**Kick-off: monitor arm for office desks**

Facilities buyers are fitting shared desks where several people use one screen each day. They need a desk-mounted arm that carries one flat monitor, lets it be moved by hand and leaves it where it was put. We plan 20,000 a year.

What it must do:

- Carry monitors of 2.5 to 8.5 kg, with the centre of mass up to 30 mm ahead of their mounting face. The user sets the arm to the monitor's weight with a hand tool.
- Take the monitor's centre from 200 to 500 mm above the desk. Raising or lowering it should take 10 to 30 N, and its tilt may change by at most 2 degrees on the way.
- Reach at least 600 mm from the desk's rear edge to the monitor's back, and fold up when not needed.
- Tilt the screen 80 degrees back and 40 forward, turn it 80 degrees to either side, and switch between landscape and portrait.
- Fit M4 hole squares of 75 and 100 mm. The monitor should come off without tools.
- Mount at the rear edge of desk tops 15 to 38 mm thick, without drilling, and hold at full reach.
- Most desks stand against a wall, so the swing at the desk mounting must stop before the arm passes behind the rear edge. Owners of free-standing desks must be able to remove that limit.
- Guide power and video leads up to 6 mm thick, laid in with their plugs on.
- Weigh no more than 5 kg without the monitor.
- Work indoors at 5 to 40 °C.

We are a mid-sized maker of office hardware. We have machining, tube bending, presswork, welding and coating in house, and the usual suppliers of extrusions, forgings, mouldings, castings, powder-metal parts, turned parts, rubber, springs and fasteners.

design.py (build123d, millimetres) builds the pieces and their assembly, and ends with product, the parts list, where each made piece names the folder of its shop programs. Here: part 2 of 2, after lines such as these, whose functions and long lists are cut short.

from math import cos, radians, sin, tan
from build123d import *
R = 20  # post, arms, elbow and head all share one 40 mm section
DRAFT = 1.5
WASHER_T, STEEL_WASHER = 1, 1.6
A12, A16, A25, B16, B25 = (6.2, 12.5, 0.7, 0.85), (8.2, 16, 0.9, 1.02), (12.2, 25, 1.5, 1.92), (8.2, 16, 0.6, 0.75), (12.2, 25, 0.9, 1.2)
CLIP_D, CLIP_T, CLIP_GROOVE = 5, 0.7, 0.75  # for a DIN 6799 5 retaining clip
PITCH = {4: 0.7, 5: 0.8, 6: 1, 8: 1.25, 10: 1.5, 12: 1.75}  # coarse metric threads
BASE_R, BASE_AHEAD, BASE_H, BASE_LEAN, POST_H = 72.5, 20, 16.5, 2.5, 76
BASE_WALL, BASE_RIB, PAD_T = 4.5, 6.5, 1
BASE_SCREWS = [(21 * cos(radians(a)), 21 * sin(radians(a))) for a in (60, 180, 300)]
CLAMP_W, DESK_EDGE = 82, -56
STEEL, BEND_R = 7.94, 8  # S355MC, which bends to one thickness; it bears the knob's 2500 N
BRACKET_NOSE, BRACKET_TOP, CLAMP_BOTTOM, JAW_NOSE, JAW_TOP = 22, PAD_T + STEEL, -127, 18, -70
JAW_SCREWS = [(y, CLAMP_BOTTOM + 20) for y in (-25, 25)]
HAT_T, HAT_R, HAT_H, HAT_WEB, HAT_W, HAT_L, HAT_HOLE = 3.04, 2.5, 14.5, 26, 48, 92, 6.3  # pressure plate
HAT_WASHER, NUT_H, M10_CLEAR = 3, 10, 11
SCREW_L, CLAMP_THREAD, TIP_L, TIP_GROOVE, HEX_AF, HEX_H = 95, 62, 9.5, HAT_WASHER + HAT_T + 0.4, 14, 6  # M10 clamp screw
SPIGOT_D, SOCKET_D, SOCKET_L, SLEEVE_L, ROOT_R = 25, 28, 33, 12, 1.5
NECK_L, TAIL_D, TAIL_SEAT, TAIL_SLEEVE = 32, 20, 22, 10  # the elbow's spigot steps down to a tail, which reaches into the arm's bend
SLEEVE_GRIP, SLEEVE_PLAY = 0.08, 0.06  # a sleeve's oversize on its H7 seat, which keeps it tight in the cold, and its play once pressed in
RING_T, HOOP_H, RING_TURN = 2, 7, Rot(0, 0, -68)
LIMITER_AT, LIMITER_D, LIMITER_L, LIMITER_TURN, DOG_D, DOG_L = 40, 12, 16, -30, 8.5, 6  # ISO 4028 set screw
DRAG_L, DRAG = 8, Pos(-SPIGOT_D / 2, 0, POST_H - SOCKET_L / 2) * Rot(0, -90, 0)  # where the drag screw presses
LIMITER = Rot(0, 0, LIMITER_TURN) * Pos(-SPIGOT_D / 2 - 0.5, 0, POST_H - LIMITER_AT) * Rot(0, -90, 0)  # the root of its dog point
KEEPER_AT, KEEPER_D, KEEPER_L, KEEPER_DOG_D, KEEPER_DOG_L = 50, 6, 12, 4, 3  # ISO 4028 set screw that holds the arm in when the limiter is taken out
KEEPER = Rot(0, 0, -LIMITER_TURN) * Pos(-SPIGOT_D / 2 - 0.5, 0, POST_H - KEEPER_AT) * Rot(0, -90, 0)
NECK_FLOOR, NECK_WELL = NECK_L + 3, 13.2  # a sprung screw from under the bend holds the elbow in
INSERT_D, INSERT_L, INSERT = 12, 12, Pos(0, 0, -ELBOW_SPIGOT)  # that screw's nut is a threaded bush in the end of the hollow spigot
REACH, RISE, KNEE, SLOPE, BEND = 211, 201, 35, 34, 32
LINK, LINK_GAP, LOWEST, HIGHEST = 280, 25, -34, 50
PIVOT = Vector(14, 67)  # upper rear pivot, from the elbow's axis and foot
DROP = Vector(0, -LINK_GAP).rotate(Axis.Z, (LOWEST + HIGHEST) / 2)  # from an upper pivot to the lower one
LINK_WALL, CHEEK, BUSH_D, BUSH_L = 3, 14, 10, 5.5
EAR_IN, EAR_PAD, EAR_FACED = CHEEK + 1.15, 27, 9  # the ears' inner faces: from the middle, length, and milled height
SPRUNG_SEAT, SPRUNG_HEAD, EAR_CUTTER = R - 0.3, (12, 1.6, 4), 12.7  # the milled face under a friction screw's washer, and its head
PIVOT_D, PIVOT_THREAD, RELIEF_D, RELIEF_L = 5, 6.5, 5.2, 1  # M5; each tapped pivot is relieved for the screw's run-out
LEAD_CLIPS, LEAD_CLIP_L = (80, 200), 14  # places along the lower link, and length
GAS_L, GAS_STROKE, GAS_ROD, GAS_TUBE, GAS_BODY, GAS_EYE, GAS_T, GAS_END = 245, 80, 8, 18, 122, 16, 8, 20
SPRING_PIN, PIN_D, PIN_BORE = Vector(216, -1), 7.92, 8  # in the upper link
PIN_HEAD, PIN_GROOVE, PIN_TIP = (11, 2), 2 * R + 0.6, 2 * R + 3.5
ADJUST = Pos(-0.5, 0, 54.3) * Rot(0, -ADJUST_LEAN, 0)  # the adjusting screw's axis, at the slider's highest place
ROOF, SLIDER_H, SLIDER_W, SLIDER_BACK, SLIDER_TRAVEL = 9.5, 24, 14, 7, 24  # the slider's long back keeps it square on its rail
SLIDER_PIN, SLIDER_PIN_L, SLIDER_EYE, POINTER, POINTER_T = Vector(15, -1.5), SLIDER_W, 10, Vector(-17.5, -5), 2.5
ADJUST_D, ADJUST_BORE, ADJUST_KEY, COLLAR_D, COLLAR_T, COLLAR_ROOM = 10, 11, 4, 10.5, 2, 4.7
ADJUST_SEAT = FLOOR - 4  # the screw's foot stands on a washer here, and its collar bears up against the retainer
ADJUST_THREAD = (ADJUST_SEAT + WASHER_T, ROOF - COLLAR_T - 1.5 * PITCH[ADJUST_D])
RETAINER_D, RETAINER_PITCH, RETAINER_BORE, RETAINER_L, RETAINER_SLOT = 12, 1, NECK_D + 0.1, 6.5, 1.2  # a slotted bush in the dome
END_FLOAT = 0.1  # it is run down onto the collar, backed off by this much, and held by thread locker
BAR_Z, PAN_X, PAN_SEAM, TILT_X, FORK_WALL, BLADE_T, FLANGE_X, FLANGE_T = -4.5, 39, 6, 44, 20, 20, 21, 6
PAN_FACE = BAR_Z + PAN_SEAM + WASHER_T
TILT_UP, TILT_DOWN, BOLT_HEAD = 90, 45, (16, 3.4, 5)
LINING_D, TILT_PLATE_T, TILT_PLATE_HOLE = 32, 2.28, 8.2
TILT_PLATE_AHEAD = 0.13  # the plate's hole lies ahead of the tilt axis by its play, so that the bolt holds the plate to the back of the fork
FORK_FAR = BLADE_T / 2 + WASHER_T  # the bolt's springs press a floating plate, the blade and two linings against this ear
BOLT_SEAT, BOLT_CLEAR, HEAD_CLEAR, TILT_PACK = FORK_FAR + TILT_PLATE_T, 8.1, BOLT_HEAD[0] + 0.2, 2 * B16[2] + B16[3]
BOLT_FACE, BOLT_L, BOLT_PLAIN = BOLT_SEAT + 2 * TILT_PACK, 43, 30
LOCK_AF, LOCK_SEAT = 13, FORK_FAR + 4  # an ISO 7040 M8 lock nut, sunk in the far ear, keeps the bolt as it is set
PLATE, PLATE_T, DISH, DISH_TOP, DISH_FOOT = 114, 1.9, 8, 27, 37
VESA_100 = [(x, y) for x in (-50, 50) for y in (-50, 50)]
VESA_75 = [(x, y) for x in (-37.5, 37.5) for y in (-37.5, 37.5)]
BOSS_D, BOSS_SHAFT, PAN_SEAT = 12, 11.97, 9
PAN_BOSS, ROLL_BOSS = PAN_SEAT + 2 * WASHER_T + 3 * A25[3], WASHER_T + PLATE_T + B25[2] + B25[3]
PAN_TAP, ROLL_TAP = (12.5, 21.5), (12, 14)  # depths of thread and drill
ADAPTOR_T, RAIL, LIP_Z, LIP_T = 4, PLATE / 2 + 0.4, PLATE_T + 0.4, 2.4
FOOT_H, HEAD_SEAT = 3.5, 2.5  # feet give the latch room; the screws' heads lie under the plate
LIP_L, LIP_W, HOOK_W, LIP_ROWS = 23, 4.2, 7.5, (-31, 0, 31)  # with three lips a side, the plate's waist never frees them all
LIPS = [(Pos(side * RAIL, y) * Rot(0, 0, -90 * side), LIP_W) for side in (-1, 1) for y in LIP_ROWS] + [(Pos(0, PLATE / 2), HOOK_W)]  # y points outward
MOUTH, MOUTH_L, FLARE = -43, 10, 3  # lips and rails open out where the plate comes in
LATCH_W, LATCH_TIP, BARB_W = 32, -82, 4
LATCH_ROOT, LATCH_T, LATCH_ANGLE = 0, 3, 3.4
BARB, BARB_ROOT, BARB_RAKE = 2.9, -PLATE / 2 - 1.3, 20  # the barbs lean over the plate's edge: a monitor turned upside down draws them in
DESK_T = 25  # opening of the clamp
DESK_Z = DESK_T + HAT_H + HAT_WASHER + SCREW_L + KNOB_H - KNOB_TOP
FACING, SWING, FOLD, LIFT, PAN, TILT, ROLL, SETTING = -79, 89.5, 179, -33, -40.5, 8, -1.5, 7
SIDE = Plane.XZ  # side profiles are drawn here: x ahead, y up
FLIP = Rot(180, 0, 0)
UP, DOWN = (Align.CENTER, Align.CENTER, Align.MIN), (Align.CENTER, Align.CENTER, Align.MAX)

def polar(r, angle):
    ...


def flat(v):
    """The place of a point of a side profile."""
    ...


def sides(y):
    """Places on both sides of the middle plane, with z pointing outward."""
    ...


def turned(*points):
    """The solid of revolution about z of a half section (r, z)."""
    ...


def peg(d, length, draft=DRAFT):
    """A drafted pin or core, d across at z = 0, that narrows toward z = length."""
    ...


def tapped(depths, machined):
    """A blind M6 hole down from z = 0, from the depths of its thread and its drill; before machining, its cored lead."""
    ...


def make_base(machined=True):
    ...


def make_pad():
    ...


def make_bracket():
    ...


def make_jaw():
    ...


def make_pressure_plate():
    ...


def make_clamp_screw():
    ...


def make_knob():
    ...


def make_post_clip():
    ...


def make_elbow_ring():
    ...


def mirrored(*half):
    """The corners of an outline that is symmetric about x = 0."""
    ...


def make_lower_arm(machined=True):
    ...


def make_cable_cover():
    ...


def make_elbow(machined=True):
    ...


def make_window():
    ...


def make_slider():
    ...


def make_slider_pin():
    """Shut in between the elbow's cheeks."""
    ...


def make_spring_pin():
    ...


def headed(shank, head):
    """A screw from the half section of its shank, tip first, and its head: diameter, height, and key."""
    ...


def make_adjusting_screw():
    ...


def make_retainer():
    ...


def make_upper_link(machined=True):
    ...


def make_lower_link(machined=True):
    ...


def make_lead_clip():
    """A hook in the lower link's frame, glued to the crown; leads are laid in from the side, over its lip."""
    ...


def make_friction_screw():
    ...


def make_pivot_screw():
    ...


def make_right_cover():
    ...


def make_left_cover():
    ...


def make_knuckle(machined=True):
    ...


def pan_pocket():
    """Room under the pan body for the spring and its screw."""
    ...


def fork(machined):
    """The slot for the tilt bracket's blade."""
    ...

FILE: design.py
def make_pan_body(machined=True):
    with BuildPart() as body:
        with BuildSketch(Plane.YZ.offset(-R - 1)):
            Circle(R)
        extrude(amount=TILT_X + 2 * R + 1)
        with BuildSketch(SIDE):
            Polygon((-2 * R, PAN_SEAM), (R - 0.5, PAN_SEAM), (R + 0.5, R + 1), (-2 * R, R + 1), align=None)  # the knuckle takes the upper part
            with Locations((TILT_X + 5, 0)):  # round ends of the fork
                Rectangle(R, 3 * R, align=(Align.MIN, Align.CENTER))
            with Locations((TILT_X, 0)):
                Circle(R - 0.4, mode=Mode.SUBTRACT)
        extrude(amount=R + 1, both=True, mode=Mode.SUBTRACT)
        with BuildPart(mode=Mode.SUBTRACT):  # round end about the pan axis
            with Locations((-R / 2 - 2, 0, 0)):
                Box(R, 3 * R, 3 * R)
            add(turned((0, -R - 1), (R - 1, -R - 1), (R + 0.05, 0), (R - 0.5, R / 2), (0, R / 2)), mode=Mode.SUBTRACT)
        add(fork(machined), mode=Mode.SUBTRACT)
        add(pan_pocket(), mode=Mode.SUBTRACT)
        add(Pos(0, 0, PAN_SEAM - PAN_SEAT) * peg(BOSS_D + 1.4, PAN_SEAT), mode=Mode.SUBTRACT)
        for side, d in zip(sides(R), (BOLT_CLEAR, HEAD_CLEAR)):
            add(Pos(TILT_X, 0, 0) * side * peg(d - 0.7, -12), mode=Mode.SUBTRACT)
        with BuildSketch(SIDE.offset(LOCK_SEAT)):  # pocket that stops the lock nut turning
            with Locations((TILT_X, 0)):
                RegularPolygon(LOCK_AF / 2 + 0.15, 6, major_radius=False)
        extrude(amount=R, taper=-2, mode=Mode.SUBTRACT)
        if machined:
            Hole(BOSS_D / 2 + 1)
            with Locations(Pos(TILT_X, 0, 0) * sides(0)[0]):  # the bolt's shank in one ear, and its head in the other
                Cylinder(BOLT_CLEAR / 2, R + 1, align=UP, mode=Mode.SUBTRACT)
                Cylinder(HEAD_CLEAR / 2, R + 1, align=DOWN, mode=Mode.SUBTRACT)
    return body.part


def make_tilt_bracket(machined=True):
    heel = polar(FORK_WALL, 180 + TILT_DOWN)  # its flat, and the blade's top, meet the back of the fork
    with BuildPart() as bracket:
        with BuildSketch(SIDE):
            with BuildLine():
                back = RadiusArc(polar(R - 1, 180 + TILT_DOWN), (0, R - 1), R - 1)
                Polyline(back @ 1, (2, R + 1), (FLANGE_X + 2, R + 1), (FLANGE_X + 2, -R - 4), heel + polar(14, -TILT_DOWN), heel + polar(2, -TILT_DOWN), back @ 0)
            make_face()
        extrude(amount=BLADE_T / 2, both=True, taper=DRAFT)
        with Locations(Rot(0, 90, 0)):
            Cylinder(R - 0.1, 4 * R, mode=Mode.INTERSECT)
        with BuildPart(mode=Mode.SUBTRACT):  # cored from both sides
            with BuildSketch(SIDE.offset(BLADE_T / 2)):
                with Locations((14.4, 0)):
                    Rectangle(12, 30)
                Circle(15, mode=Mode.SUBTRACT)
            extrude(amount=4 - BLADE_T / 2, taper=2)
            add(sides(BLADE_T / 2)[0] * peg(25.4, 3 - BLADE_T / 2, 2))
            mirror(about=SIDE)
        with Locations(Pos(FLANGE_X, 0, 0) * Rot(0, 90, 0)):
            add(turned((0, -0.6), (R - 1, 0), (R, 1), (R, FLANGE_T - 1), (R - 1, FLANGE_T), (0, FLANGE_T)))
            add(Pos(0, 0, FLANGE_T) * peg(BOSS_D + 0.1, ROLL_BOSS))
            add(Pos(0, 0, FLANGE_T + ROLL_BOSS) * tapped(ROLL_TAP, machined), mode=Mode.SUBTRACT)
        if machined:
            with Locations(Rot(90, 0, 0)):
                Hole(BOLT_CLEAR / 2)
    return bracket.part


def make_tilt_plate():
    """Its straight edge lies at the back of the fork, so that it can't turn with the blade."""
    with BuildPart() as plate:
        with BuildSketch() as outline:
            Circle(LINING_D / 2)
            Rectangle(FORK_WALL + TILT_PLATE_AHEAD, LINING_D, align=(Align.MAX, Align.CENTER))
            fillet(outline.vertices().group_by(Axis.X)[0], 1.5)
            Circle(TILT_PLATE_HOLE / 2, mode=Mode.SUBTRACT)
        extrude(amount=TILT_PLATE_T)
    return plate.part


def make_tilt_bolt():
    return headed([(4, -BOLT_L), (4, -BOLT_PLAIN), (3.97, -BOLT_PLAIN), (3.97, 0)], BOLT_HEAD)


def dish():
    """The monitor plate as drawn, before trimming; the monitor's side is z = 0."""
    with BuildPart() as sheet:
        with BuildSketch(SIDE):
            with BuildLine():
                FilletPolyline((0, DISH + PLATE_T / 2), (DISH_TOP, DISH + PLATE_T / 2), (DISH_FOOT, PLATE_T / 2), (PLATE, PLATE_T / 2), radius=7)
            trace(line_width=PLATE_T)
        revolve(axis=Axis.Z)
    return sheet.part


def plate_outline():
    half = PLATE / 2
    with BuildSketch() as outline:
        Rectangle(PLATE, PLATE)
        with Locations((half + 34, 0), (-half - 34, 0)):
            Circle(44, mode=Mode.SUBTRACT)
        with GridLocations(100, PLATE + 2, 2, 2):  # open slots for the VESA 100 square
            SlotCenterToCenter(20, 5, rotation=90, mode=Mode.SUBTRACT)
        for x, radius in ((half, 3.2), (47.5, 3), (52.5, 1)):
            fillet([v for v in outline.vertices() if (Vector(abs(v.X), abs(v.Y)) - Vector(x, half)).length < 0.1], radius)
        fillet([v for v in outline.vertices() if abs(v.Y) < 30], 4)
    return outline.sketch


def plate_holes():
    with BuildSketch() as holes:
        with GridLocations(75, 85, 2, 2):  # slots for the VESA 75 square
            SlotCenterToCenter(15, 5, rotation=90)
        with Locations((-37.5, 49.5), (37.5, 49.5)):
            Circle(5)
        with GridLocations(28, 100, 2, 2):
            Circle(2.3)
        Polygon(*mirrored((2.2, 43), (2.2, 47), (5.5, 47), (0, 53)), align=None)
        Circle(BOSS_D / 2 + 0.15)
        with PolarLocations(21, 4):
            Circle(2.2)
    return holes.sketch


def make_plate():
    with BuildPart() as plate:
        add(dish())
        extrude(plate_outline(), amount=2 * DISH, both=True, mode=Mode.INTERSECT)
        extrude(plate_holes(), amount=2 * DISH, both=True, mode=Mode.SUBTRACT)
    return plate.part


def below(*corners):
    """All that lies under a line (y, z) along the adaptor's rails."""
    with BuildPart() as room:
        with BuildSketch(Plane.YZ):
            Polygon((PLATE, -R), (PLATE, corners[-1][1]), *reversed(corners), (-PLATE, corners[0][1]), (-PLATE, -R), align=None)
        extrude(amount=PLATE, both=True)
    return room.part


def adaptor_windows():
    """Open the adaptor under each lip, whose leading end is ramped, and round the latch."""
    ends = [y - LIP_L / 2 for y in LIP_ROWS[1:]] + [PLATE / 2 - HOOK_W]
    ramps = [corner for y in ends for corner in ((y - 1, LIP_Z), (y - 1, LIP_Z + 1.2), (y + 3, LIP_Z))]
    with BuildPart() as windows:
        with BuildSketch(Plane.XY.offset(-ADAPTOR_T)):
            for lip, w in LIPS:
                with Locations(lip * Pos(0, 0.7)):
                    Rectangle(LIP_L + 1, w + 1.2, align=(Align.CENTER, Align.MAX))
        extrude(amount=ADAPTOR_T + LIP_Z + FLARE + 1, taper=DRAFT)
        add(below((MOUTH, LIP_Z + FLARE), (MOUTH + MOUTH_L, LIP_Z), *ramps), mode=Mode.INTERSECT)
        with BuildSketch(Plane.XY.offset(-ADAPTOR_T)):
            with Locations((0, LATCH_ROOT)):
                Rectangle(LATCH_W + 4, PLATE, align=(Align.CENTER, Align.MAX))
        extrude(amount=ADAPTOR_T, taper=DRAFT)
    return windows.part


def barb_windows():
    """Notches in the latch, through which the mould forms the barbs' leaning faces."""
    tip = BARB_ROOT + BARB * tan(radians(BARB_RAKE))
    with BuildPart() as notches:
        with BuildSketch(Plane.YZ.offset(LATCH_W / 2 - BARB_W - 0.3)):
            Polygon((BARB_ROOT - 0.1, -ADAPTOR_T), (tip + 1.6, -ADAPTOR_T), (tip + 1.2, BARB), (tip, BARB), (BARB_ROOT, 0), align=None)
        extrude(amount=BARB_W + 1)
        mirror(about=Plane.YZ)
    return notches.part


def make_adaptor():
    """In the monitor plate's frame: the plate lies on z = 0, the monitor on the back."""
    top, end = LIP_Z + LIP_T, MOUTH - MOUTH_L
    with BuildPart() as adaptor:
        with BuildSketch():  # rails, and the wall that rests on the plate's top edge
            Polygon((RAIL, 45), (RAIL, MOUTH - 1), (RAIL + 2.2, end), (RAIL + 4, end), (RAIL + 4, 45), align=None)
            mirror(about=Plane.YZ)
            with Locations((0, PLATE / 2 + 2.1)):
                Rectangle(88, 4)
        extrude(amount=top + FLARE + 1, taper=1)
        with BuildSketch():
            for lip, w in LIPS:
                with Locations(lip * Pos(0, 3.7)):
                    RectangleRounded(LIP_L, w + 3.7, 3.5, align=(Align.CENTER, Align.MAX))
        extrude(amount=top + FLARE + 1, taper=1)
        add(below((MOUTH, top + FLARE), (MOUTH + MOUTH_L, top)), mode=Mode.INTERSECT)
        with BuildSketch(Plane.XY.offset(-ADAPTOR_T)):
            RectangleRounded(PLATE + 11, PLATE + 9, 9)
        extrude(amount=ADAPTOR_T, taper=DRAFT)
        add(adaptor_windows(), mode=Mode.SUBTRACT)
        with BuildSketch(Plane.YZ):  # latch with its thumb tab
            Polygon((LATCH_ROOT + 2, 0), (LATCH_TIP, 0), (LATCH_TIP, -1.5), (BARB_ROOT - 4, -LATCH_T), (LATCH_ROOT + 2, -LATCH_T), align=None)
        extrude(amount=LATCH_W / 2, both=True)
        with BuildSketch(*[Plane.YZ.offset(x) for x in (-LATCH_W / 2, LATCH_W / 2 - BARB_W)]):  # barbs, whose ramps run down the tab as two ribs
            Polygon((BARB_ROOT + 1.5, 0), (BARB_ROOT + 1.5, BARB), (BARB_ROOT - 2, BARB), (LATCH_TIP + 4, 0), align=None)
        extrude(amount=BARB_W)
        add(barb_windows(), mode=Mode.SUBTRACT)
        with Locations(VESA_100 + VESA_75):
            add(Pos(0, 0, -ADAPTOR_T) * peg(12, -FOOT_H))
            add([peg(8.2, -HEAD_SEAT), peg(4.7, -ADAPTOR_T - FOOT_H, 1)], mode=Mode.SUBTRACT)
    return adaptor.part


# ---- Bought parts

def ring(bore, outside, height):
    return turned((bore / 2, 0), (outside / 2, 0), (outside / 2, height), (bore / 2, height))


def disc_spring(bore, outside, t, fitted):
    return turned((outside / 2, 0), (outside / 2, t), (bore / 2, fitted), (bore / 2, fitted - t))


def nested(disc, count, z):
    """The places of disc springs that lie in each other, from z upward: their forces add."""
    return [Pos(0, 0, z + k * disc[2]) for k in range(count)]


def opposed(disc, z):
    """The places of three disc springs edge on edge, from z upward: their travels add, and swallow the tolerances."""
    return [Pos(0, 0, z), Pos(0, 0, z + 2 * disc[3]) * FLIP, Pos(0, 0, z + 2 * disc[3])]


def socket_screw(d, length, key, *head):
    """A screw with its bearing face at z = 0; head: the half section of its head, from the shank outward and up."""
    with BuildPart() as screw:
        add(turned((0, -length), (d / 2 - 0.1 * d, -length), (d / 2, 0.1 * d - length), *head, (0, head[-1][1])))
        with BuildSketch(Plane.XY.offset(head[-1][1])):
            RegularPolygon(key / 2, 6, major_radius=False)
        extrude(amount=-0.35 * d, mode=Mode.SUBTRACT)
    return screw.part


def button_screw(d, length, key):
    return socket_screw(d, length, key, (d / 2, 0), (0.875 * d, 0), (0.875 * d, 0.08 * d), (0.79 * d, 0.22 * d), (0.6 * d, 0.42 * d), (0.39 * d, 0.55 * d))


def sunk_screw(d, length, key):
    return socket_screw(d, length, key, (d / 2, -0.62 * d), (1.12 * d, 0))


def make_drag_screw():
    """A set screw M6 over its nylon tip, whose end is at z = 0."""
    return Pos(0, 0, DRAG_L) * socket_screw(6, DRAG_L - 1.6, 3, (3, 0)) - make_drag_tip()


def make_drag_tip():
    return peg(3, 3, 0)


def make_limiter():
    """The root of its dog point is at z = 0."""
    return Pos(0, 0, LIMITER_L - DOG_L) * socket_screw(LIMITER_D, LIMITER_L - DOG_L, 6, (LIMITER_D / 2, 0)) + peg(DOG_D, -DOG_L, 0)


def make_keeper():
    """The root of its dog point is at z = 0."""
    shank = KEEPER_L - KEEPER_DOG_L
    return Pos(0, 0, shank) * socket_screw(KEEPER_D, shank, 3, (KEEPER_D / 2, 0)) + peg(KEEPER_DOG_D, -KEEPER_DOG_L, 0)

def make_clamp_nut():
    with BuildPart() as nut:
        with BuildSketch():
            RegularPolygon(7.5, 6, major_radius=False)
        extrude(amount=NUT_H)
        add(turned((0, 0), (10.9, 0), (10.9, 1.5), (7.5, 3), (0, 3)))
        Hole(5)
    return nut.part


def make_tilt_nut():
    r = LOCK_AF / 2
    with BuildPart() as nut:
        with BuildSketch():
            RegularPolygon(r, 6, major_radius=False)
        extrude(amount=R)
        add(turned((4, 0), (r, 0), (r + 1.1, 0.8), (r + 1.1, 6), (r, 6.8), (6.1, 6.8), (6.1, 8.3), (5.2, 9.2), (4, 9.2)), mode=Mode.INTERSECT)
    return nut.part


def flanged_bush(bore, outside, length, flange):
    """Its flange stands on z = 0, and its body goes down into the housing."""
    a, b, end = bore / 2, outside / 2, 1 - length
    return turned((a, 1), (flange / 2, 1), (flange / 2, 0), (b, 0), (b, end + 0.6), (b - 0.22, end), (a, end))


def make_clip():
    with BuildPart() as clip:
        with BuildSketch():
            Circle(5.5)
            Circle(CLIP_D / 2, mode=Mode.SUBTRACT)
            Polygon((0, 2.05), (-2, 2.05), (-6, 3), (-6, -3), (-2, -2.05), (0, -2.05), align=None, mode=Mode.SUBTRACT)
        extrude(amount=CLIP_T)
    return clip.part


def gas_end(*profile):
    """A flat eye at the origin, on a body of revolution that runs along +x."""
    with BuildPart() as end:
        with BuildSketch(SIDE):
            Circle(GAS_EYE / 2)
            Rectangle(GAS_END - 3, 0.8 * GAS_EYE, align=(Align.MIN, Align.CENTER))
            Circle(4.05, mode=Mode.SUBTRACT)
        extrude(amount=GAS_T / 2, both=True)
        add(Rot(0, 90, 0) * turned((0, GAS_END - 3), (0.45 * GAS_EYE, GAS_END - 3), (0.45 * GAS_EYE, GAS_END), *profile))
    return end.part


def make_gas_tube():
    r, mouth = GAS_TUBE / 2, GAS_END + GAS_BODY
    return gas_end((r, GAS_END + 2), (r, mouth - 1), (r - 1, mouth), (GAS_ROD / 2 + 0.1, mouth), (GAS_ROD / 2 + 0.1, GAS_END + 6), (0, GAS_END + 6))


def make_gas_rod():
    tip = GAS_L - GAS_END - GAS_STROKE - 8
    return gas_end((GAS_ROD / 2, GAS_END), (GAS_ROD / 2, tip), (0, tip))

def make_monitor():
    """What the arm carries, in the monitor plate's frame, with its VESA face on z = 0."""
    with BuildPart() as monitor:
        for z, y, w, h, r, rise, lean in ((-41, -6, 516, 342, 5, 13, 0), (-28, -8, 388, 248, 22, 8, 40), (-20, 10, 334, 170, 14, 20, 22), (-38, -160, 114, 46, 3, 12, 0)):
            with BuildSketch(Plane.XY.offset(z)):
                with Locations((0, y)):
                    RectangleRounded(w, h, r)
            extrude(amount=rise, taper=lean)
        with BuildSketch():  # vents
            with Locations((0, 90.5)):
                with GridLocations(6, 0, 46, 1):
                    Rectangle(2.5, 11)
            with Locations((0, 10)):
                with GridLocations(325, 6, 2, 24):
                    Rectangle(11, 2.5)
        extrude(amount=-19, mode=Mode.SUBTRACT)
        with Locations([(side * x, y, -28) for x, y in ((212, 102), (142, -147)) for side in (-1, 1)]):
            Hole(3.5, 4)
        with Locations(VESA_100):
            Hole(2, 10)
    return monitor.part


if __name__ == "__main__":
    base = Pos(0, 0, DESK_Z) * Rot(0, 0, FACING)
    clamp = base * Pos(0, 0, -DESK_T - HAT_H - HAT_WASHER)
    arm = base * Pos(0, 0, POST_H + RING_T) * Rot(0, 0, SWING)
    elbow = arm * Pos(REACH, 0, RISE + RING_T) * Rot(0, 0, FOLD)
    rear = elbow * flat(PIVOT)
    upper = rear * Rot(0, -LIFT, 0)
    lower = rear * flat(DROP) * Rot(0, -LIFT, 0) * FLIP
    knuckle = rear * flat(polar(LINK, LIFT))
    pan = knuckle * Pos(PAN_X, 0, BAR_Z) * Rot(0, 0, PAN)
    tilt = pan * Pos(TILT_X, 0, 0) * Rot(0, -TILT, 0)
    flange = tilt * Pos(FLANGE_X + FLANGE_T, 0, 0) * Rot(0, 90, 0)
    plate = tilt * Location(Plane((FLANGE_X + FLANGE_T + WASHER_T + PLATE_T + DISH, 0, 0), (0, -1, 0), (-1, 0, 0))) * Rot(0, 0, ROLL)
    adjust = elbow * ADJUST
    slider = adjust * Pos(0, 0, -SETTING)
    rod_eye, tube_eye = (slider * flat(SLIDER_PIN)).position, (upper * flat(SPRING_PIN)).position
    axle = Plane(elbow).y_dir
    gas_tube = Location(Plane(tube_eye, rod_eye - tube_eye, (rod_eye - tube_eye).cross(axle)))
    gas_rod = Location(Plane(rod_eye, tube_eye - rod_eye, (tube_eye - rod_eye).cross(axle)))
    plain_pivots = [end * side for end in (rear, rear * flat(DROP), knuckle * flat(DROP)) for side in sides(CHEEK)]
    sprung_pivots = [knuckle * side for side in sides(CHEEK)]
    pan_stack = pan * Pos(0, 0, PAN_SEAM - PAN_SEAT) * FLIP
    boss_ends = [knuckle * Pos(PAN_X, 0, PAN_FACE - PAN_BOSS) * FLIP, flange * Pos(0, 0, ROLL_BOSS)]
    post, neck = base * Pos(0, 0, POST_H), arm * Pos(REACH, 0, RISE)
    sleeves = [post * Pos(0, 0, -SOCKET_L), post * Pos(0, 0, -SLEEVE_L), neck * Pos(0, 0, -SLEEVE_L)]
    elbow_stack = neck * Pos(0, 0, -NECK_FLOOR) * FLIP
    bolt, spring_pin = tilt * sides(0)[1], upper * flat(SPRING_PIN) * sides(-R)[0]
    tilt_packs = [bolt * Pos(0, 0, BOLT_SEAT), bolt * Pos(0, 0, BOLT_FACE) * FLIP]

    sleeve, clip, bush = ring(SPIGOT_D + SLEEVE_PLAY, SOCKET_D + SLEEVE_GRIP, SLEEVE_L), make_clip(), flanged_bush(8, BUSH_D, BUSH_L, 15)
    friction_screw, pivot_screw = make_friction_screw(), make_pivot_screw()
    assembly = Compound(children=[
        base * make_base(),  # Base-1
        base * make_pad(),  # Desk pad-1
        base * make_bracket(),  # Clamp bracket-1
        base * make_jaw(),  # Clamp jaw-1
        *[base * Pos(x, y, PAD_T) * FLIP * sunk_screw(6, 16, 4) for x, y in BASE_SCREWS],  # Base screw
        *[base * Pos(DESK_EDGE + STEEL, y, z) * Rot(0, 90, 0) * button_screw(8, 16, 5) for y, z in JAW_SCREWS],  # Jaw screw
        base * Pos(0, 0, JAW_TOP) * make_clamp_nut(),  # Clamp nut-1
        clamp * make_clamp_screw(),  # Clamp screw-1
        clamp * Pos(0, 0, -SCREW_L) * make_knob(),  # Knob-1
        clamp * ring(6.4, 17, HAT_WASHER),  # Clamp washer-1
        clamp * Pos(0, 0, HAT_WASHER) * make_pressure_plate(),  # Pressure plate-1
        clamp * Pos(0, 0, TIP_GROOVE + 0.03) * Rot(0, 0, 90) * clip,  # Clip-1
        spring_pin * Pos(0, 0, PIN_GROOVE + 0.03) * clip,  # Clip-2
        *[place * sleeve for place in sleeves],  # Sleeve
        neck * Pos(0, 0, -NECK_L) * ring(TAIL_D + SLEEVE_PLAY, TAIL_SEAT + SLEEVE_GRIP, TAIL_SLEEVE),  # Tail sleeve-1
        base * DRAG * make_drag_screw(),  # Drag screw-1
        base * DRAG * make_drag_tip(),  # Drag tip-1
        base * LIMITER * make_limiter(),  # Limiter-1
        base * KEEPER * make_keeper(),  # Keeper-1
        post * make_post_clip(),  # Post clip-1
        arm * make_lower_arm(),  # Lower arm-1
        arm * make_cable_cover(),  # Cable cover-1
        neck * RING_TURN * make_elbow_ring(),  # Elbow ring-1
        elbow * make_elbow(),  # Elbow-1
        elbow * INSERT * ring(6, INSERT_D, INSERT_L),  # Elbow insert-1
        elbow_stack * ring(6.4, 12, STEEL_WASHER),  # Elbow washer-1
        elbow_stack * Pos(0, 0, STEEL_WASHER) * ring(6.4, 12, STEEL_WASHER),  # Elbow shim-1
        elbow_stack * Pos(0, 0, 2 * STEEL_WASHER) * disc_spring(*A12),  # Elbow spring-1
        elbow_stack * Pos(0, 0, 2 * STEEL_WASHER + A12[3]) * button_screw(6, 20, 4),  # Elbow screw-1
        elbow * make_window(),  # Gauge window-1
        adjust * make_adjusting_screw(),  # Adjusting screw-1
        adjust * Pos(0, 0, ADJUST_SEAT) * ring(6.2, 10, WASHER_T),  # Thrust washer-1
        adjust * Pos(0, 0, ROOF + END_FLOAT) * make_retainer(),  # Retainer-1
        slider * make_slider(),  # Slider-1
        slider * flat(SLIDER_PIN) * sides(0)[0] * make_slider_pin(),  # Slider pin-1
        gas_tube * make_gas_tube(),  # Gas spring tube-1
        gas_rod * make_gas_rod(),  # Gas spring rod-1
        upper * make_upper_link(),  # Upper link-1
        spring_pin * make_spring_pin(),  # Spring pin-1
        upper * make_left_cover(),  # Left cover-1
        upper * make_right_cover(),  # Right cover-1
        lower * make_lower_link(),  # Lower link-1
        *[lower * Pos(x, 0, 0) * make_lead_clip() for x in LEAD_CLIPS],  # Lead clip
        *[place * Pos(0, 0, EAR_IN - CHEEK) * FLIP * bush for place in plain_pivots + sprung_pivots],  # Pivot bush
        *[place * Pos(0, 0, SPRUNG_SEAT - CHEEK) * ring(8.2, 16, WASHER_T) for place in sprung_pivots],  # Pivot washer
        *[place * seat * disc_spring(*A16) for place in sprung_pivots for seat in opposed(A16, SPRUNG_SEAT - CHEEK + WASHER_T)],  # Pivot spring
        *[place * friction_screw for place in sprung_pivots],  # Friction screw
        *[place * pivot_screw for place in plain_pivots],  # Pivot screw
        knuckle * make_knuckle(),  # Knuckle-1
        pan * make_pan_body(),  # Pan body-1
        pan * Pos(0, 0, PAN_SEAM) * flanged_bush(BOSS_D, BOSS_D + 2, 9, 20),  # Pan bush-1
        pan * Pos(0, 0, PAN_SEAM) * ring(20.2, 36, WASHER_T),  # Pan washer-1
        pan_stack * ring(12.2, 25, WASHER_T),  # Spring seat-1
        *[pan_stack * seat * disc_spring(*A25) for seat in opposed(A25, WASHER_T)],  # Pan spring
        flange * ring(12.2, 36, WASHER_T),  # Friction washer-1
        *[flange * seat * disc_spring(*B25) for seat in nested(B25, 2, WASHER_T + PLATE_T)],  # Plate spring
        *[place * ring(6.4, 18, STEEL_WASHER) for place in boss_ends],  # Head washer
        *[place * Pos(0, 0, STEEL_WASHER) * button_screw(6, 12, 4) for place in boss_ends],  # Head screw
        tilt * make_tilt_bracket(),  # Tilt bracket-1
        *[tilt * side * ring(8.2, LINING_D, WASHER_T) for side in sides(BLADE_T / 2)],  # Tilt washer
        pan * Pos(TILT_X + TILT_PLATE_AHEAD, FORK_FAR, 0) * Rot(-90, 0, 0) * make_tilt_plate(),  # Tilt plate-1
        *[pack * seat * disc_spring(*B16) for pack, seats in zip(tilt_packs, (nested(B16, 3, 0), nested(B16, 3, 0)[::-1])) for seat in seats],  # Tilt spring
        bolt * Pos(0, 0, BOLT_FACE) * make_tilt_bolt(),  # Tilt bolt-1
        pan * Pos(TILT_X, 0, 0) * sides(LOCK_SEAT)[0] * make_tilt_nut(),  # Tilt nut-1
        plate * make_plate(),  # Monitor plate-1
        plate * make_adaptor(),  # Adaptor-1
        *[plate * Pos(x, y, -HEAD_SEAT) * button_screw(4, 12, 2.5) for x, y in VESA_100],  # Monitor screw
        plate * Pos(0, 0, -ADAPTOR_T - FOOT_H) * make_monitor(),  # Monitor-1
    ])

    def made(folder, material, finish, *threads):
        return {"folder": folder, "material": material, "finish": finish, **({"threads": list(threads)} if threads else {})}

    def bought(name, material, finish, **more):
        return {"bought": name, "material": material, "finish": finish, **more}

    def disc(series, sizes, free, newtons):
        bore, outside, t, fitted = sizes
        return bought(f"disc spring {outside} x {bore} x {t} of series {series}, pressed from {free} to {fitted} high, {newtons} N", "spring steel", "blackened steel")

    def thread(male, d, start, end, pitch=None):
        return {"male": male, "d": d, "pitch": pitch or PITCH[d], "from": start, "to": end}

    def cheek_threads(upper):
        return [thread(False, PIVOT_D, (p.X, side * (CHEEK - RELIEF_L), p.Y), (p.X, side * (CHEEK - PIVOT_THREAD), p.Y)) for p in (upper, upper + DROP) for side in (-1, 1)]

    def copies(name, first, last):
        return [f"{name}-{k}" for k in range(first, last + 1)]

    def way(place, direction):
        return (place * Pos(direction)).position - place.position

    def joint(name, kind, on, moves, place, axis, **more):
        return {"name": name, "type": kind, "on": on, "moves": moves, "at": place.position, "axis": way(place, axis), **more}

    def put(names, place=None, direction=None, travel=0):
        return {"put": names, "from": way(place, direction).normalized(), "travel": travel} if travel else {"put": names}

    fitted, opening = (rod_eye - tube_eye).length, -JAW_TOP - NUT_H - HAT_WASHER - HAT_H
    SILVER, GREY, CAST = "#b9bcc4 paint", "#858b8a plastic", "aluminium A380"
    GAS, DRAG_SCREW = "gas spring 8/18 with eyes 8 thick, stroke 80, length 245, 750 N", "set screw with nylon tip M6 x 8, socket 3"
    BEARING = "filled pa6 with solid lubricant"
    elbow_screw = ["Elbow washer-1", "Elbow shim-1", "Elbow spring-1", "Elbow screw-1"]
    product = {
        "name": "Gas-spring monitor arm",
        "yearly": 20000,
        "pieces": {
            "Base": made("base", CAST, SILVER),
            "Desk pad": made("desk_pad", "rubber", "black rubber"),
            "Clamp bracket": made("clamp_bracket", "structural steel S355", SILVER),
            "Clamp jaw": made("clamp_jaw", "structural steel S355", SILVER),
            "Clamp screw": made("clamp_screw", "cold-heading steel C10C", "zinc steel", thread(True, 10, (0, 0, 0), (0, 0, -CLAMP_THREAD))),
            "Knob": made("knob", "PA6", "black plastic"),
            "Pressure plate": made("pressure_plate", "structural steel S355", SILVER),
            "Post clip": made("post_clip", "PA6", GREY),
            "Lower arm": made("lower_arm", CAST, SILVER),
            "Cable cover": made("cable_cover", "ABS", GREY),
            "Elbow ring": made("elbow_ring", "PA6", GREY),
            "Elbow": made("elbow", CAST, SILVER, *cheek_threads(PIVOT),
                          thread(False, RETAINER_D, *[(ADJUST * Pos(0, 0, z)).position for z in (ROOF, ROOF + RETAINER_L)], RETAINER_PITCH)),
            "Gauge window": made("gauge_window", "PC", "#a2a5a9 smoked plastic"),
            "Adjusting screw": made("adjusting_screw", "bolt steel 23MnB4", "blackened steel", thread(True, ADJUST_D, *[(0, 0, z) for z in ADJUST_THREAD])),
            "Retainer": made("retainer", "brass C260", "nickel", thread(True, RETAINER_D, (0, 0, 0), (0, 0, RETAINER_L), RETAINER_PITCH)),
            "Slider": made("slider", "sintered steel", "blackened steel", thread(False, ADJUST_D, (0, 0, ROOF - SLIDER_H), (0, 0, ROOF - COLLAR_ROOM))),
            "Slider pin": made("slider_pin", "bolt steel 23MnB4", "zinc steel"),
            "Spring pin": made("spring_pin", "bolt steel 23MnB4", "zinc steel"),
            "Upper link": made("upper_link", CAST, SILVER),
            "Lower link": made("lower_link", CAST, SILVER),
            "Lead clip": made("lead_clip", "ABS", GREY),
            "Left cover": made("left_cover", "ABS", GREY),
            "Right cover": made("right_cover", "ABS", GREY),
            "Friction screw": made("friction_screw", "bolt steel 23MnB4", "zinc steel", thread(True, PIVOT_D, (0, 0, -PIVOT_THREAD), (0, 0, -RELIEF_L))),
            "Pivot screw": made("pivot_screw", "bolt steel 23MnB4", "zinc steel", thread(True, PIVOT_D, (0, 0, -PIVOT_THREAD), (0, 0, -RELIEF_L))),
            "Knuckle": made("knuckle", CAST, SILVER, *cheek_threads(Vector())),
            "Pan body": made("pan_body", CAST, SILVER),
            "Tilt bolt": made("tilt_bolt", "bolt steel 23MnB4", "zinc steel", thread(True, 8, (0, 0, -BOLT_L), (0, 0, -BOLT_PLAIN))),
            "Tilt plate": made("tilt_plate", "structural steel S355", "zinc steel"),
            "Tilt bracket": made("tilt_bracket", CAST, SILVER),
            "Monitor plate": made("monitor_plate", "structural steel S355", SILVER),
            "Adaptor": made("adaptor", "ABS", "black plastic"),
            "Base screw": {"bought": "ISO10642 M6x16"},
            "Jaw screw": {"bought": "ISO7380 M8x16"},
            "Clamp nut": bought("flange nut M10, smooth, class 8, unplated for welding, DIN 6923", "cold-heading steel C10C", SILVER, threads=[thread(False, 10, (0, 0, 0), (0, 0, NUT_H))]),
            "Clamp washer": bought("hardened washer DIN 6340 M6, 6.4 x 17 x 3", "steel C45", "blackened steel"),
            "Clip": {"bought": "DIN6799 5"},
            "Sleeve": bought("plain bush 25 x 28 x 12, plastic", BEARING, "dark grey plastic"),
            "Tail sleeve": bought("plain bush 20 x 22 x 10, plastic", BEARING, "dark grey plastic"),
            "Drag screw": bought(DRAG_SCREW, "alloy steel 42CrMo4", "blackened steel", threads=[thread(True, 6, (0, 0, 1.6), (0, 0, DRAG_L))]),
            "Drag tip": bought(DRAG_SCREW, "PA6", "white plastic"),
            "Limiter": bought("dog point set screw ISO 4028 M12 x 16, 45H, with nylon locking patch DIN 267-28", "alloy steel 42CrMo4", "blackened steel",
                              threads=[thread(True, LIMITER_D, (0, 0, 0), (0, 0, LIMITER_L - DOG_L))]),
            "Keeper": bought("dog point set screw ISO 4028 M6 x 12, 45H", "alloy steel 42CrMo4", "blackened steel",
                             threads=[thread(True, KEEPER_D, (0, 0, 0), (0, 0, KEEPER_L - KEEPER_DOG_L))]),
            "Elbow insert": bought("threaded reducing bush M12 to M6, 12 long", "free-cutting steel 11SMnPb30", "zinc steel",
                                   threads=[thread(male, d, (0, 0, 0), (0, 0, INSERT_L)) for male, d in ((True, INSERT_D), (False, 6))]),
            "Elbow washer": {"bought": "NYLON M6"},
            "Elbow shim": {"bought": "ISO7089 M6"},
            "Elbow spring": disc("A", A12, 1, 460),
            "Elbow screw": {"bought": "ISO7380 M6x20"},
            "Thrust washer": bought("thrust washer 6.2 x 10 x 1, bronze", "phosphor bronze", "bronze"),
            "Gas spring tube": bought(GAS, "mild steel S235", "black paint", grams=98),
            "Gas spring rod": bought(GAS, "steel C45", "chrome", grams=68),
            "Pivot bush": bought("flanged composite bush 8 x 10 x 5.5, flange 15", "mild steel strip with sintered bronze and PTFE lining", "tin-plated steel"),
            "Pivot washer": bought("hardened shim 8.2 x 16 x 1", "spring steel", "blackened steel"),
            "Pivot spring": disc("A", A16, 1.25, 900),
            "Pan bush": bought("flanged plain bush 12 x 14 x 9, flange 20, plastic", "PA6", "dark grey plastic"),

            "Pan washer": bought("plastic thrust washer 20.2 x 36 x 1", "PA6", "black plastic"),
            "Spring seat": bought("hardened shim 12.2 x 25 x 1", "spring steel", "blackened steel"),
            "Pan spring": disc("A", A25, 2.05, 990),
            "Friction washer": bought("friction lining washer 12.2 x 36 x 1", "phenolic laminate", "black plastic"),
            "Plate spring": disc("B", B25, 1.6, 710),
            "Head washer": bought("large or penny washer ISO7093 M6, 18 x 1.6, zinc steel", "mild steel S235", "zinc steel"),
            "Head screw": {"bought": "ISO7380 M6x12"},
            "Tilt washer": bought("friction lining washer 8.2 x 32 x 1", "phenolic laminate", "black plastic"),
            "Tilt spring": disc("B", B16, 1.05, 375),
            "Tilt nut": {"bought": "ISO7040 M8"},
            "Monitor screw": {"bought": "ISO7380 M4x12"},
            "Monitor": bought("24 inch monitor, VESA 100, the user's own", "ABS", "#2e2e30 plastic", grams=4500, threads=[thread(False, 4, (x, y, 0), (x, y, -10)) for x, y in VESA_100]),
        },
        "bodies": {
            "desk": ["Base-1"],
            "clamp screw": ["Clamp screw-1", "Knob-1", "Clamp washer-1", "Clip-1"],
            "pressure plate": ["Pressure plate-1"],
            "lower arm": ["Lower arm-1", "Cable cover-1", "Elbow ring-1", "Sleeve-3", "Tail sleeve-1"],
            "elbow": ["Elbow-1", "Gauge window-1", "Elbow insert-1", *elbow_screw, "Thrust washer-1", "Retainer-1", *copies("Pivot screw", 1, 4)],
            "adjusting screw": ["Adjusting screw-1"],
            "slider": ["Slider-1", "Slider pin-1"],
            "upper link": ["Upper link-1", "Spring pin-1", "Clip-2", "Left cover-1", "Right cover-1", *copies("Pivot bush", 1, 2), *copies("Pivot bush", 7, 8),
                           *copies("Pivot washer", 1, 2), *copies("Pivot spring", 1, 6)],
            "lower link": ["Lower link-1", *copies("Pivot bush", 3, 6), *copies("Lead clip", 1, 2)],
            "spring tube": ["Gas spring tube-1"],
            "spring rod": ["Gas spring rod-1"],
            "knuckle": ["Knuckle-1", *copies("Pivot screw", 5, 6), *copies("Friction screw", 1, 2), "Head washer-1", "Head screw-1"],
            "pan body": ["Pan body-1", "Pan bush-1", "Pan washer-1", "Spring seat-1", *copies("Pan spring", 1, 3), *copies("Tilt washer", 1, 2), "Tilt plate-1", *copies("Tilt spring", 1, 6), "Tilt bolt-1", "Tilt nut-1"],
            "tilt bracket": ["Tilt bracket-1", "Friction washer-1", "Head washer-2", "Head screw-2"],
            "plate": ["Monitor plate-1", *copies("Plate spring", 1, 2)],
            "monitor": ["Adaptor-1", "Monitor-1", *copies("Monitor screw", 1, 4)],
        },
        "joins": [
            ["Desk pad-1", "Base-1", "glue"], ["Knob-1", "Clamp screw-1", "overmould"], ["Gauge window-1", "Elbow-1", "glue"],
            *[[name, "Lower link-1", "glue"] for name in copies("Lead clip", 1, 2)],
            ["Clamp nut-1", "Clamp jaw-1", "weld"],  # a fillet round its flange, before the jaw is coated
            ["Pan bush-1", "Pan body-1", "press"], *[[name, "Base-1", "press"] for name in copies("Sleeve", 1, 2)],
            *[[name, "Lower arm-1", "press"] for name in ("Sleeve-3", "Tail sleeve-1")],
            *[[name, "Elbow-1", "glue"] for name in (*copies("Pivot screw", 1, 4), "Retainer-1", "Elbow insert-1")], ["Elbow screw-1", "Elbow insert-1", "glue"], ["Keeper-1", "Base-1", "glue"], ["Head screw-2", "Tilt bracket-1", "glue"],  # thread locker
            *[[name, "Knuckle-1", "glue"] for name in (*copies("Pivot screw", 5, 6), *copies("Friction screw", 1, 2), "Head screw-1")],  # thread locker
            *[[f"Pivot bush-{k}", "Lower link-1" if 3 <= k <= 6 else "Upper link-1", "press"] for k in range(1, 9)],
            ["Cable cover-1", "Lower arm-1", "snap"], ["Left cover-1", "Upper link-1", "snap"], ["Right cover-1", "Upper link-1", "snap"],
        ],

        "joints": [
            joint("clamp", "screw", "desk", "clamp screw", clamp, (0, 0, 1), range=[360 / PITCH[10] * (DESK_T - gap) for gap in (opening, 0)], pitch=PITCH[10], holds_by=["Clamp screw-1", "Clamp nut-1"]),
            joint("clamp swivel", "hinge", "clamp screw", "pressure plate", clamp, (0, 0, 1)),
            # With the limiter taken out it turns all round
            joint("swing", "hinge", "desk", "lower arm", arm, (0, 0, 1), range=[-90 - SWING, 90 - SWING], after={"lift": 50}, holds_by=["Drag tip-1", "Lower arm-1"]),
            joint("fold", "hinge", "lower arm", "elbow", elbow, (0, 0, 1), after={"lift": 70}, holds_by=["Elbow washer-1", "Lower arm-1"]),
            # The gas spring carries the weight; the friction of this pair, its twin and the bushes holds only what is left over
            joint("lift", "hinge", "elbow", "upper link", rear, (0, -1, 0), range=[LOWEST - LIFT, HIGHEST - LIFT], holds_by=["Pivot spring-3", "Friction screw-1"]),
            joint("lower link", "hinge", "elbow", "lower link", rear * flat(DROP), (0, -1, 0)),
            joint("level", "hinge", "upper link", "knuckle", knuckle, (0, -1, 0)),
            joint("spring eye", "hinge", "upper link", "spring tube", upper * flat(SPRING_PIN), (0, -1, 0)),
            joint("spring stroke", "slide", "spring tube", "spring rod", gas_tube, (1, 0, 0), range=[GAS_L - GAS_STROKE - fitted, GAS_L - fitted]),  # the arm uses lengths of 193 to 239
            joint("weight setting", "hinge", "elbow", "adjusting screw", adjust, (0, 0, 1), range=[360 / PITCH[ADJUST_D] * (end - SETTING) for end in (0, SLIDER_TRAVEL)], holds_by=["Adjusting screw-1", "Slider-1"]),
            joint("slider", "slide", "elbow", "slider", slider, (0, 0, 1), range=[SETTING - SLIDER_TRAVEL, SETTING]),
            joint("pan", "hinge", "knuckle", "pan body", pan, (0, 0, 1), range=[-90 - PAN, 90 - PAN], after={"lift": 70}, holds_by=["Pan washer-1", "Knuckle-1"]),
            joint("tilt", "hinge", "pan body", "tilt bracket", tilt, (0, -1, 0), range=[-TILT_DOWN - TILT, TILT_UP - TILT], after={"lift": 60}, holds_by=["Tilt washer-1", "Tilt bracket-1"]),
            joint("rotate", "hinge", "tilt bracket", "plate", tilt, (1, 0, 0), after={"lift": 70}, holds_by=["Friction washer-1", "Monitor plate-1"]),
            joint("release", "slide", "plate", "monitor", plate, (0, 1, 0), range=[0, PLATE], comes_out=True, after={"latch": LATCH_ANGLE}, holds_by=["Adaptor-1", "Monitor plate-1"]),
        ],
        "limbs": [{"name": "latch", "of": "Adaptor-1", "box": [[-LATCH_W / 2 - 1, LATCH_TIP - 1, -ADAPTOR_T], [LATCH_W / 2 + 1, LATCH_ROOT - 0.5, BARB + 0.3]], "at": (plate * Pos(0, LATCH_ROOT - 0.5, -LATCH_T / 2)).position, "axis": way(plate, (1, 0, 0)), "range": [0, LATCH_ANGLE]}],
        "loops": [
            {"between": ["lower link", "knuckle"], "at": (knuckle * flat(DROP)).position, "axis": axle},
            {"between": ["spring rod", "slider"], "at": rod_eye, "axis": axle},
        ],
        "couples": [{"follows": "slider", "drive": "weight setting", "ratio": -PITCH[ADJUST_D] / 360, "between": ["Slider-1", "Adjusting screw-1"]}],
        "stops": [
            *[{"joint": "lift", "at": end - LIFT, "between": ["Upper link-1", "Lower link-1"]} for end in (LOWEST, HIGHEST)],
            *[{"joint": "swing", "at": end - SWING, "between": ["Limiter-1", "Lower arm-1"]} for end in (-90, 90)],
            *[{"joint": "pan", "at": end - PAN, "between": ["Pan body-1", "Knuckle-1"]} for end in (-90, 90)],
            *[{"joint": "tilt", "at": end - TILT, "between": ["Tilt bracket-1", "Pan body-1"]} for end in (-TILT_DOWN, TILT_UP)],
            *[{"joint": "slider", "at": SETTING - end, "between": ["Slider-1", "Elbow-1"]} for end in (0, SLIDER_TRAVEL)],
        ],
        "order": [
            put(["Base-1"]),
            *[put([name], base, (0, 0, 1), 45) for name in copies("Sleeve", 1, 2)],
            put(["Clamp bracket-1"], base, (0, 0, -1), 20), put(copies("Base screw", 1, 3), base, (0, 0, -1), 20), put(["Desk pad-1"], base, (0, 0, -1), 10),
            {"group": "jaw", "steps": [
                put(["Clamp jaw-1"]), put(["Clamp nut-1"], base, (0, 0, 1), 15),
                {"group": "knob", "steps": [put(["Clamp screw-1"]), put(["Knob-1"], base, (0, 0, -1), 30)]},  # the knob is moulded in place
                put(["@knob"], base, (0, 0, -1), 50),
                *[put([name], base, (0, 0, 1), 15) for name in ("Clamp washer-1", "Pressure plate-1")], put(["Clip-1"], base, (0, 1, 0), 55)]},
            put(["@jaw"], base, (1, 0, 0), 160), put(copies("Jaw screw", 1, 2), base, (1, 0, 0), 20),
            put(["Post clip-1"], base, (0, 0, 1), 20), put(["Lower arm-1"], base, (0, 0, 1), 70),
            put(["Drag screw-1", "Drag tip-1"], base * DRAG, (0, 0, 1), 20), put(["Limiter-1"], base * LIMITER, (0, 0, 1), 25), put(["Keeper-1"], base * KEEPER, (0, 0, 1), 20),
            put(["Cable cover-1"], arm, (0, 0, 1), 70), *[put([name], base, (0, 0, 1), 40) for name in ("Tail sleeve-1", "Sleeve-3", "Elbow ring-1")],
            {"group": "elbow", "steps": [
                put(["Elbow-1"]), put(["Elbow insert-1"], elbow, (0, 0, -1), 20), put(["Thrust washer-1"], adjust, (0, 0, 1), 75),
                {"group": "gas spring", "steps": [put(["Gas spring tube-1", "Gas spring rod-1"]), put(["Slider-1"], slider, (-1, 0, 0), 30), put(["Slider pin-1"], slider, (0, 1, 0), 20)]},
                put(["@gas spring"], slider, (1, 0, 0), 60),
                put(["Adjusting screw-1"], adjust, (0, 0, 1), 75), put(["Retainer-1"], adjust, (0, 0, 1), 20)]},
            put(["@elbow"], elbow, (0, 0, 1), 40), *[put([name], elbow, (0, 0, -1), 70) for name in elbow_screw],
            {"group": "upper link", "steps": [put(["Upper link-1"]), *[put([f"Pivot bush-{k}"], upper, (0, (-1) ** (k + 1), 0), 8) for k in (1, 2, 7, 8)]]},
            # A fixture holds the gas spring compressed until all pivot screws are in
            put(["@upper link"], upper, (0, 0, 1), 50), put(["Spring pin-1"], upper, (0, 1, 0), 50), put(["Clip-2"], spring_pin, (1, 0, 0), 15),
            {"group": "lower link", "steps": [put(["Lower link-1"]), *[put([f"Pivot bush-{k}"], upper, (0, (-1) ** (k + 1), 0), 8) for k in (3, 4, 5, 6)]]},
            put(["@lower link"], upper, (1, 0, -0.3), 60),
            {"group": "head", "steps": [
                put(["Pan body-1"]), *[put([name], pan, (0, 0, 1), 25) for name in ("Pan bush-1", "Pan washer-1", "Knuckle-1")],
                *[put([name], pan, (0, 0, -1), 25) for name in ("Spring seat-1", *copies("Pan spring", 1, 3), "Head washer-1", "Head screw-1")],
                put(["Tilt bracket-1"], tilt, (1, 0, 0), 45), put(copies("Tilt washer", 1, 2), pan, (0, 0, 1), 40), put(["Tilt plate-1"], pan, (0, 0, 1), 40),
                put(["Tilt nut-1"], pan, (0, -1, 0), 20), *[put([name], pan, (0, 1, 0), 45) for name in (*copies("Tilt spring", 1, 6), "Tilt bolt-1")],
                *[put([name], tilt, (1, 0, 0), 25) for name in ("Friction washer-1", "Monitor plate-1", *copies("Plate spring", 1, 2), "Head washer-2", "Head screw-2")]]},
            put(["@head"], knuckle, (1, 0, -0.5), 50),
            *[step for k, y in ((1, -1), (2, 1)) for step in (
                put([f"Pivot screw-{k + n}" for n in (0, 2, 4)], upper, (0, y, 0), 15),
                *[put([name], upper, (0, y, 0), 20) for name in (f"Pivot washer-{k}", *copies("Pivot spring", 3 * k - 2, 3 * k), f"Friction screw-{k}")])],
            put(["Right cover-1"], upper, (0, -1, 0), 20), put(["Left cover-1"], upper, (0, 1, 0), 20), put(["Gauge window-1"], elbow, (-1, 0, 0), 15),
            put(copies("Lead clip", 1, 2), lower, (0, 0, 1), 8),
            {"group": "screen", "steps": [put(["Adaptor-1"]), put(["Monitor-1"], plate, (0, 0, -1), 15), put(copies("Monitor screw", 1, 4), plate, (0, 0, 1), 15)]},
            put(["@screen"], plate, (0, 1, 0), 150),
        ],
        "show": [
            {"move": {"lift": 70}, "seconds": 1.5}, {"move": {"swing": -60, "fold": -70, "pan": 40}, "seconds": 1.5},
            {"move": {"tilt": 15, "rotate": 90}, "seconds": 1.2}, {"move": {"tilt": 0, "rotate": 0, "swing": 0, "fold": 0, "pan": 0}, "seconds": 1.5}, {"move": {"lift": 0}, "seconds": 1.2},
        ],
        "carries": [{"on": ["Adaptor-1"], "newtons": 90}],
        "stands": False,
        "mounted": ["Clamp bracket-1"],  # the desk and the pad are squeezed between it and the pressure plate
        "spec": {"mates": [["Monitor plate-1", "VESA 100"], ["Monitor plate-1", "VESA 75"], ["Adaptor-1", "VESA 100"], ["Adaptor-1", "VESA 75"]]},
    }
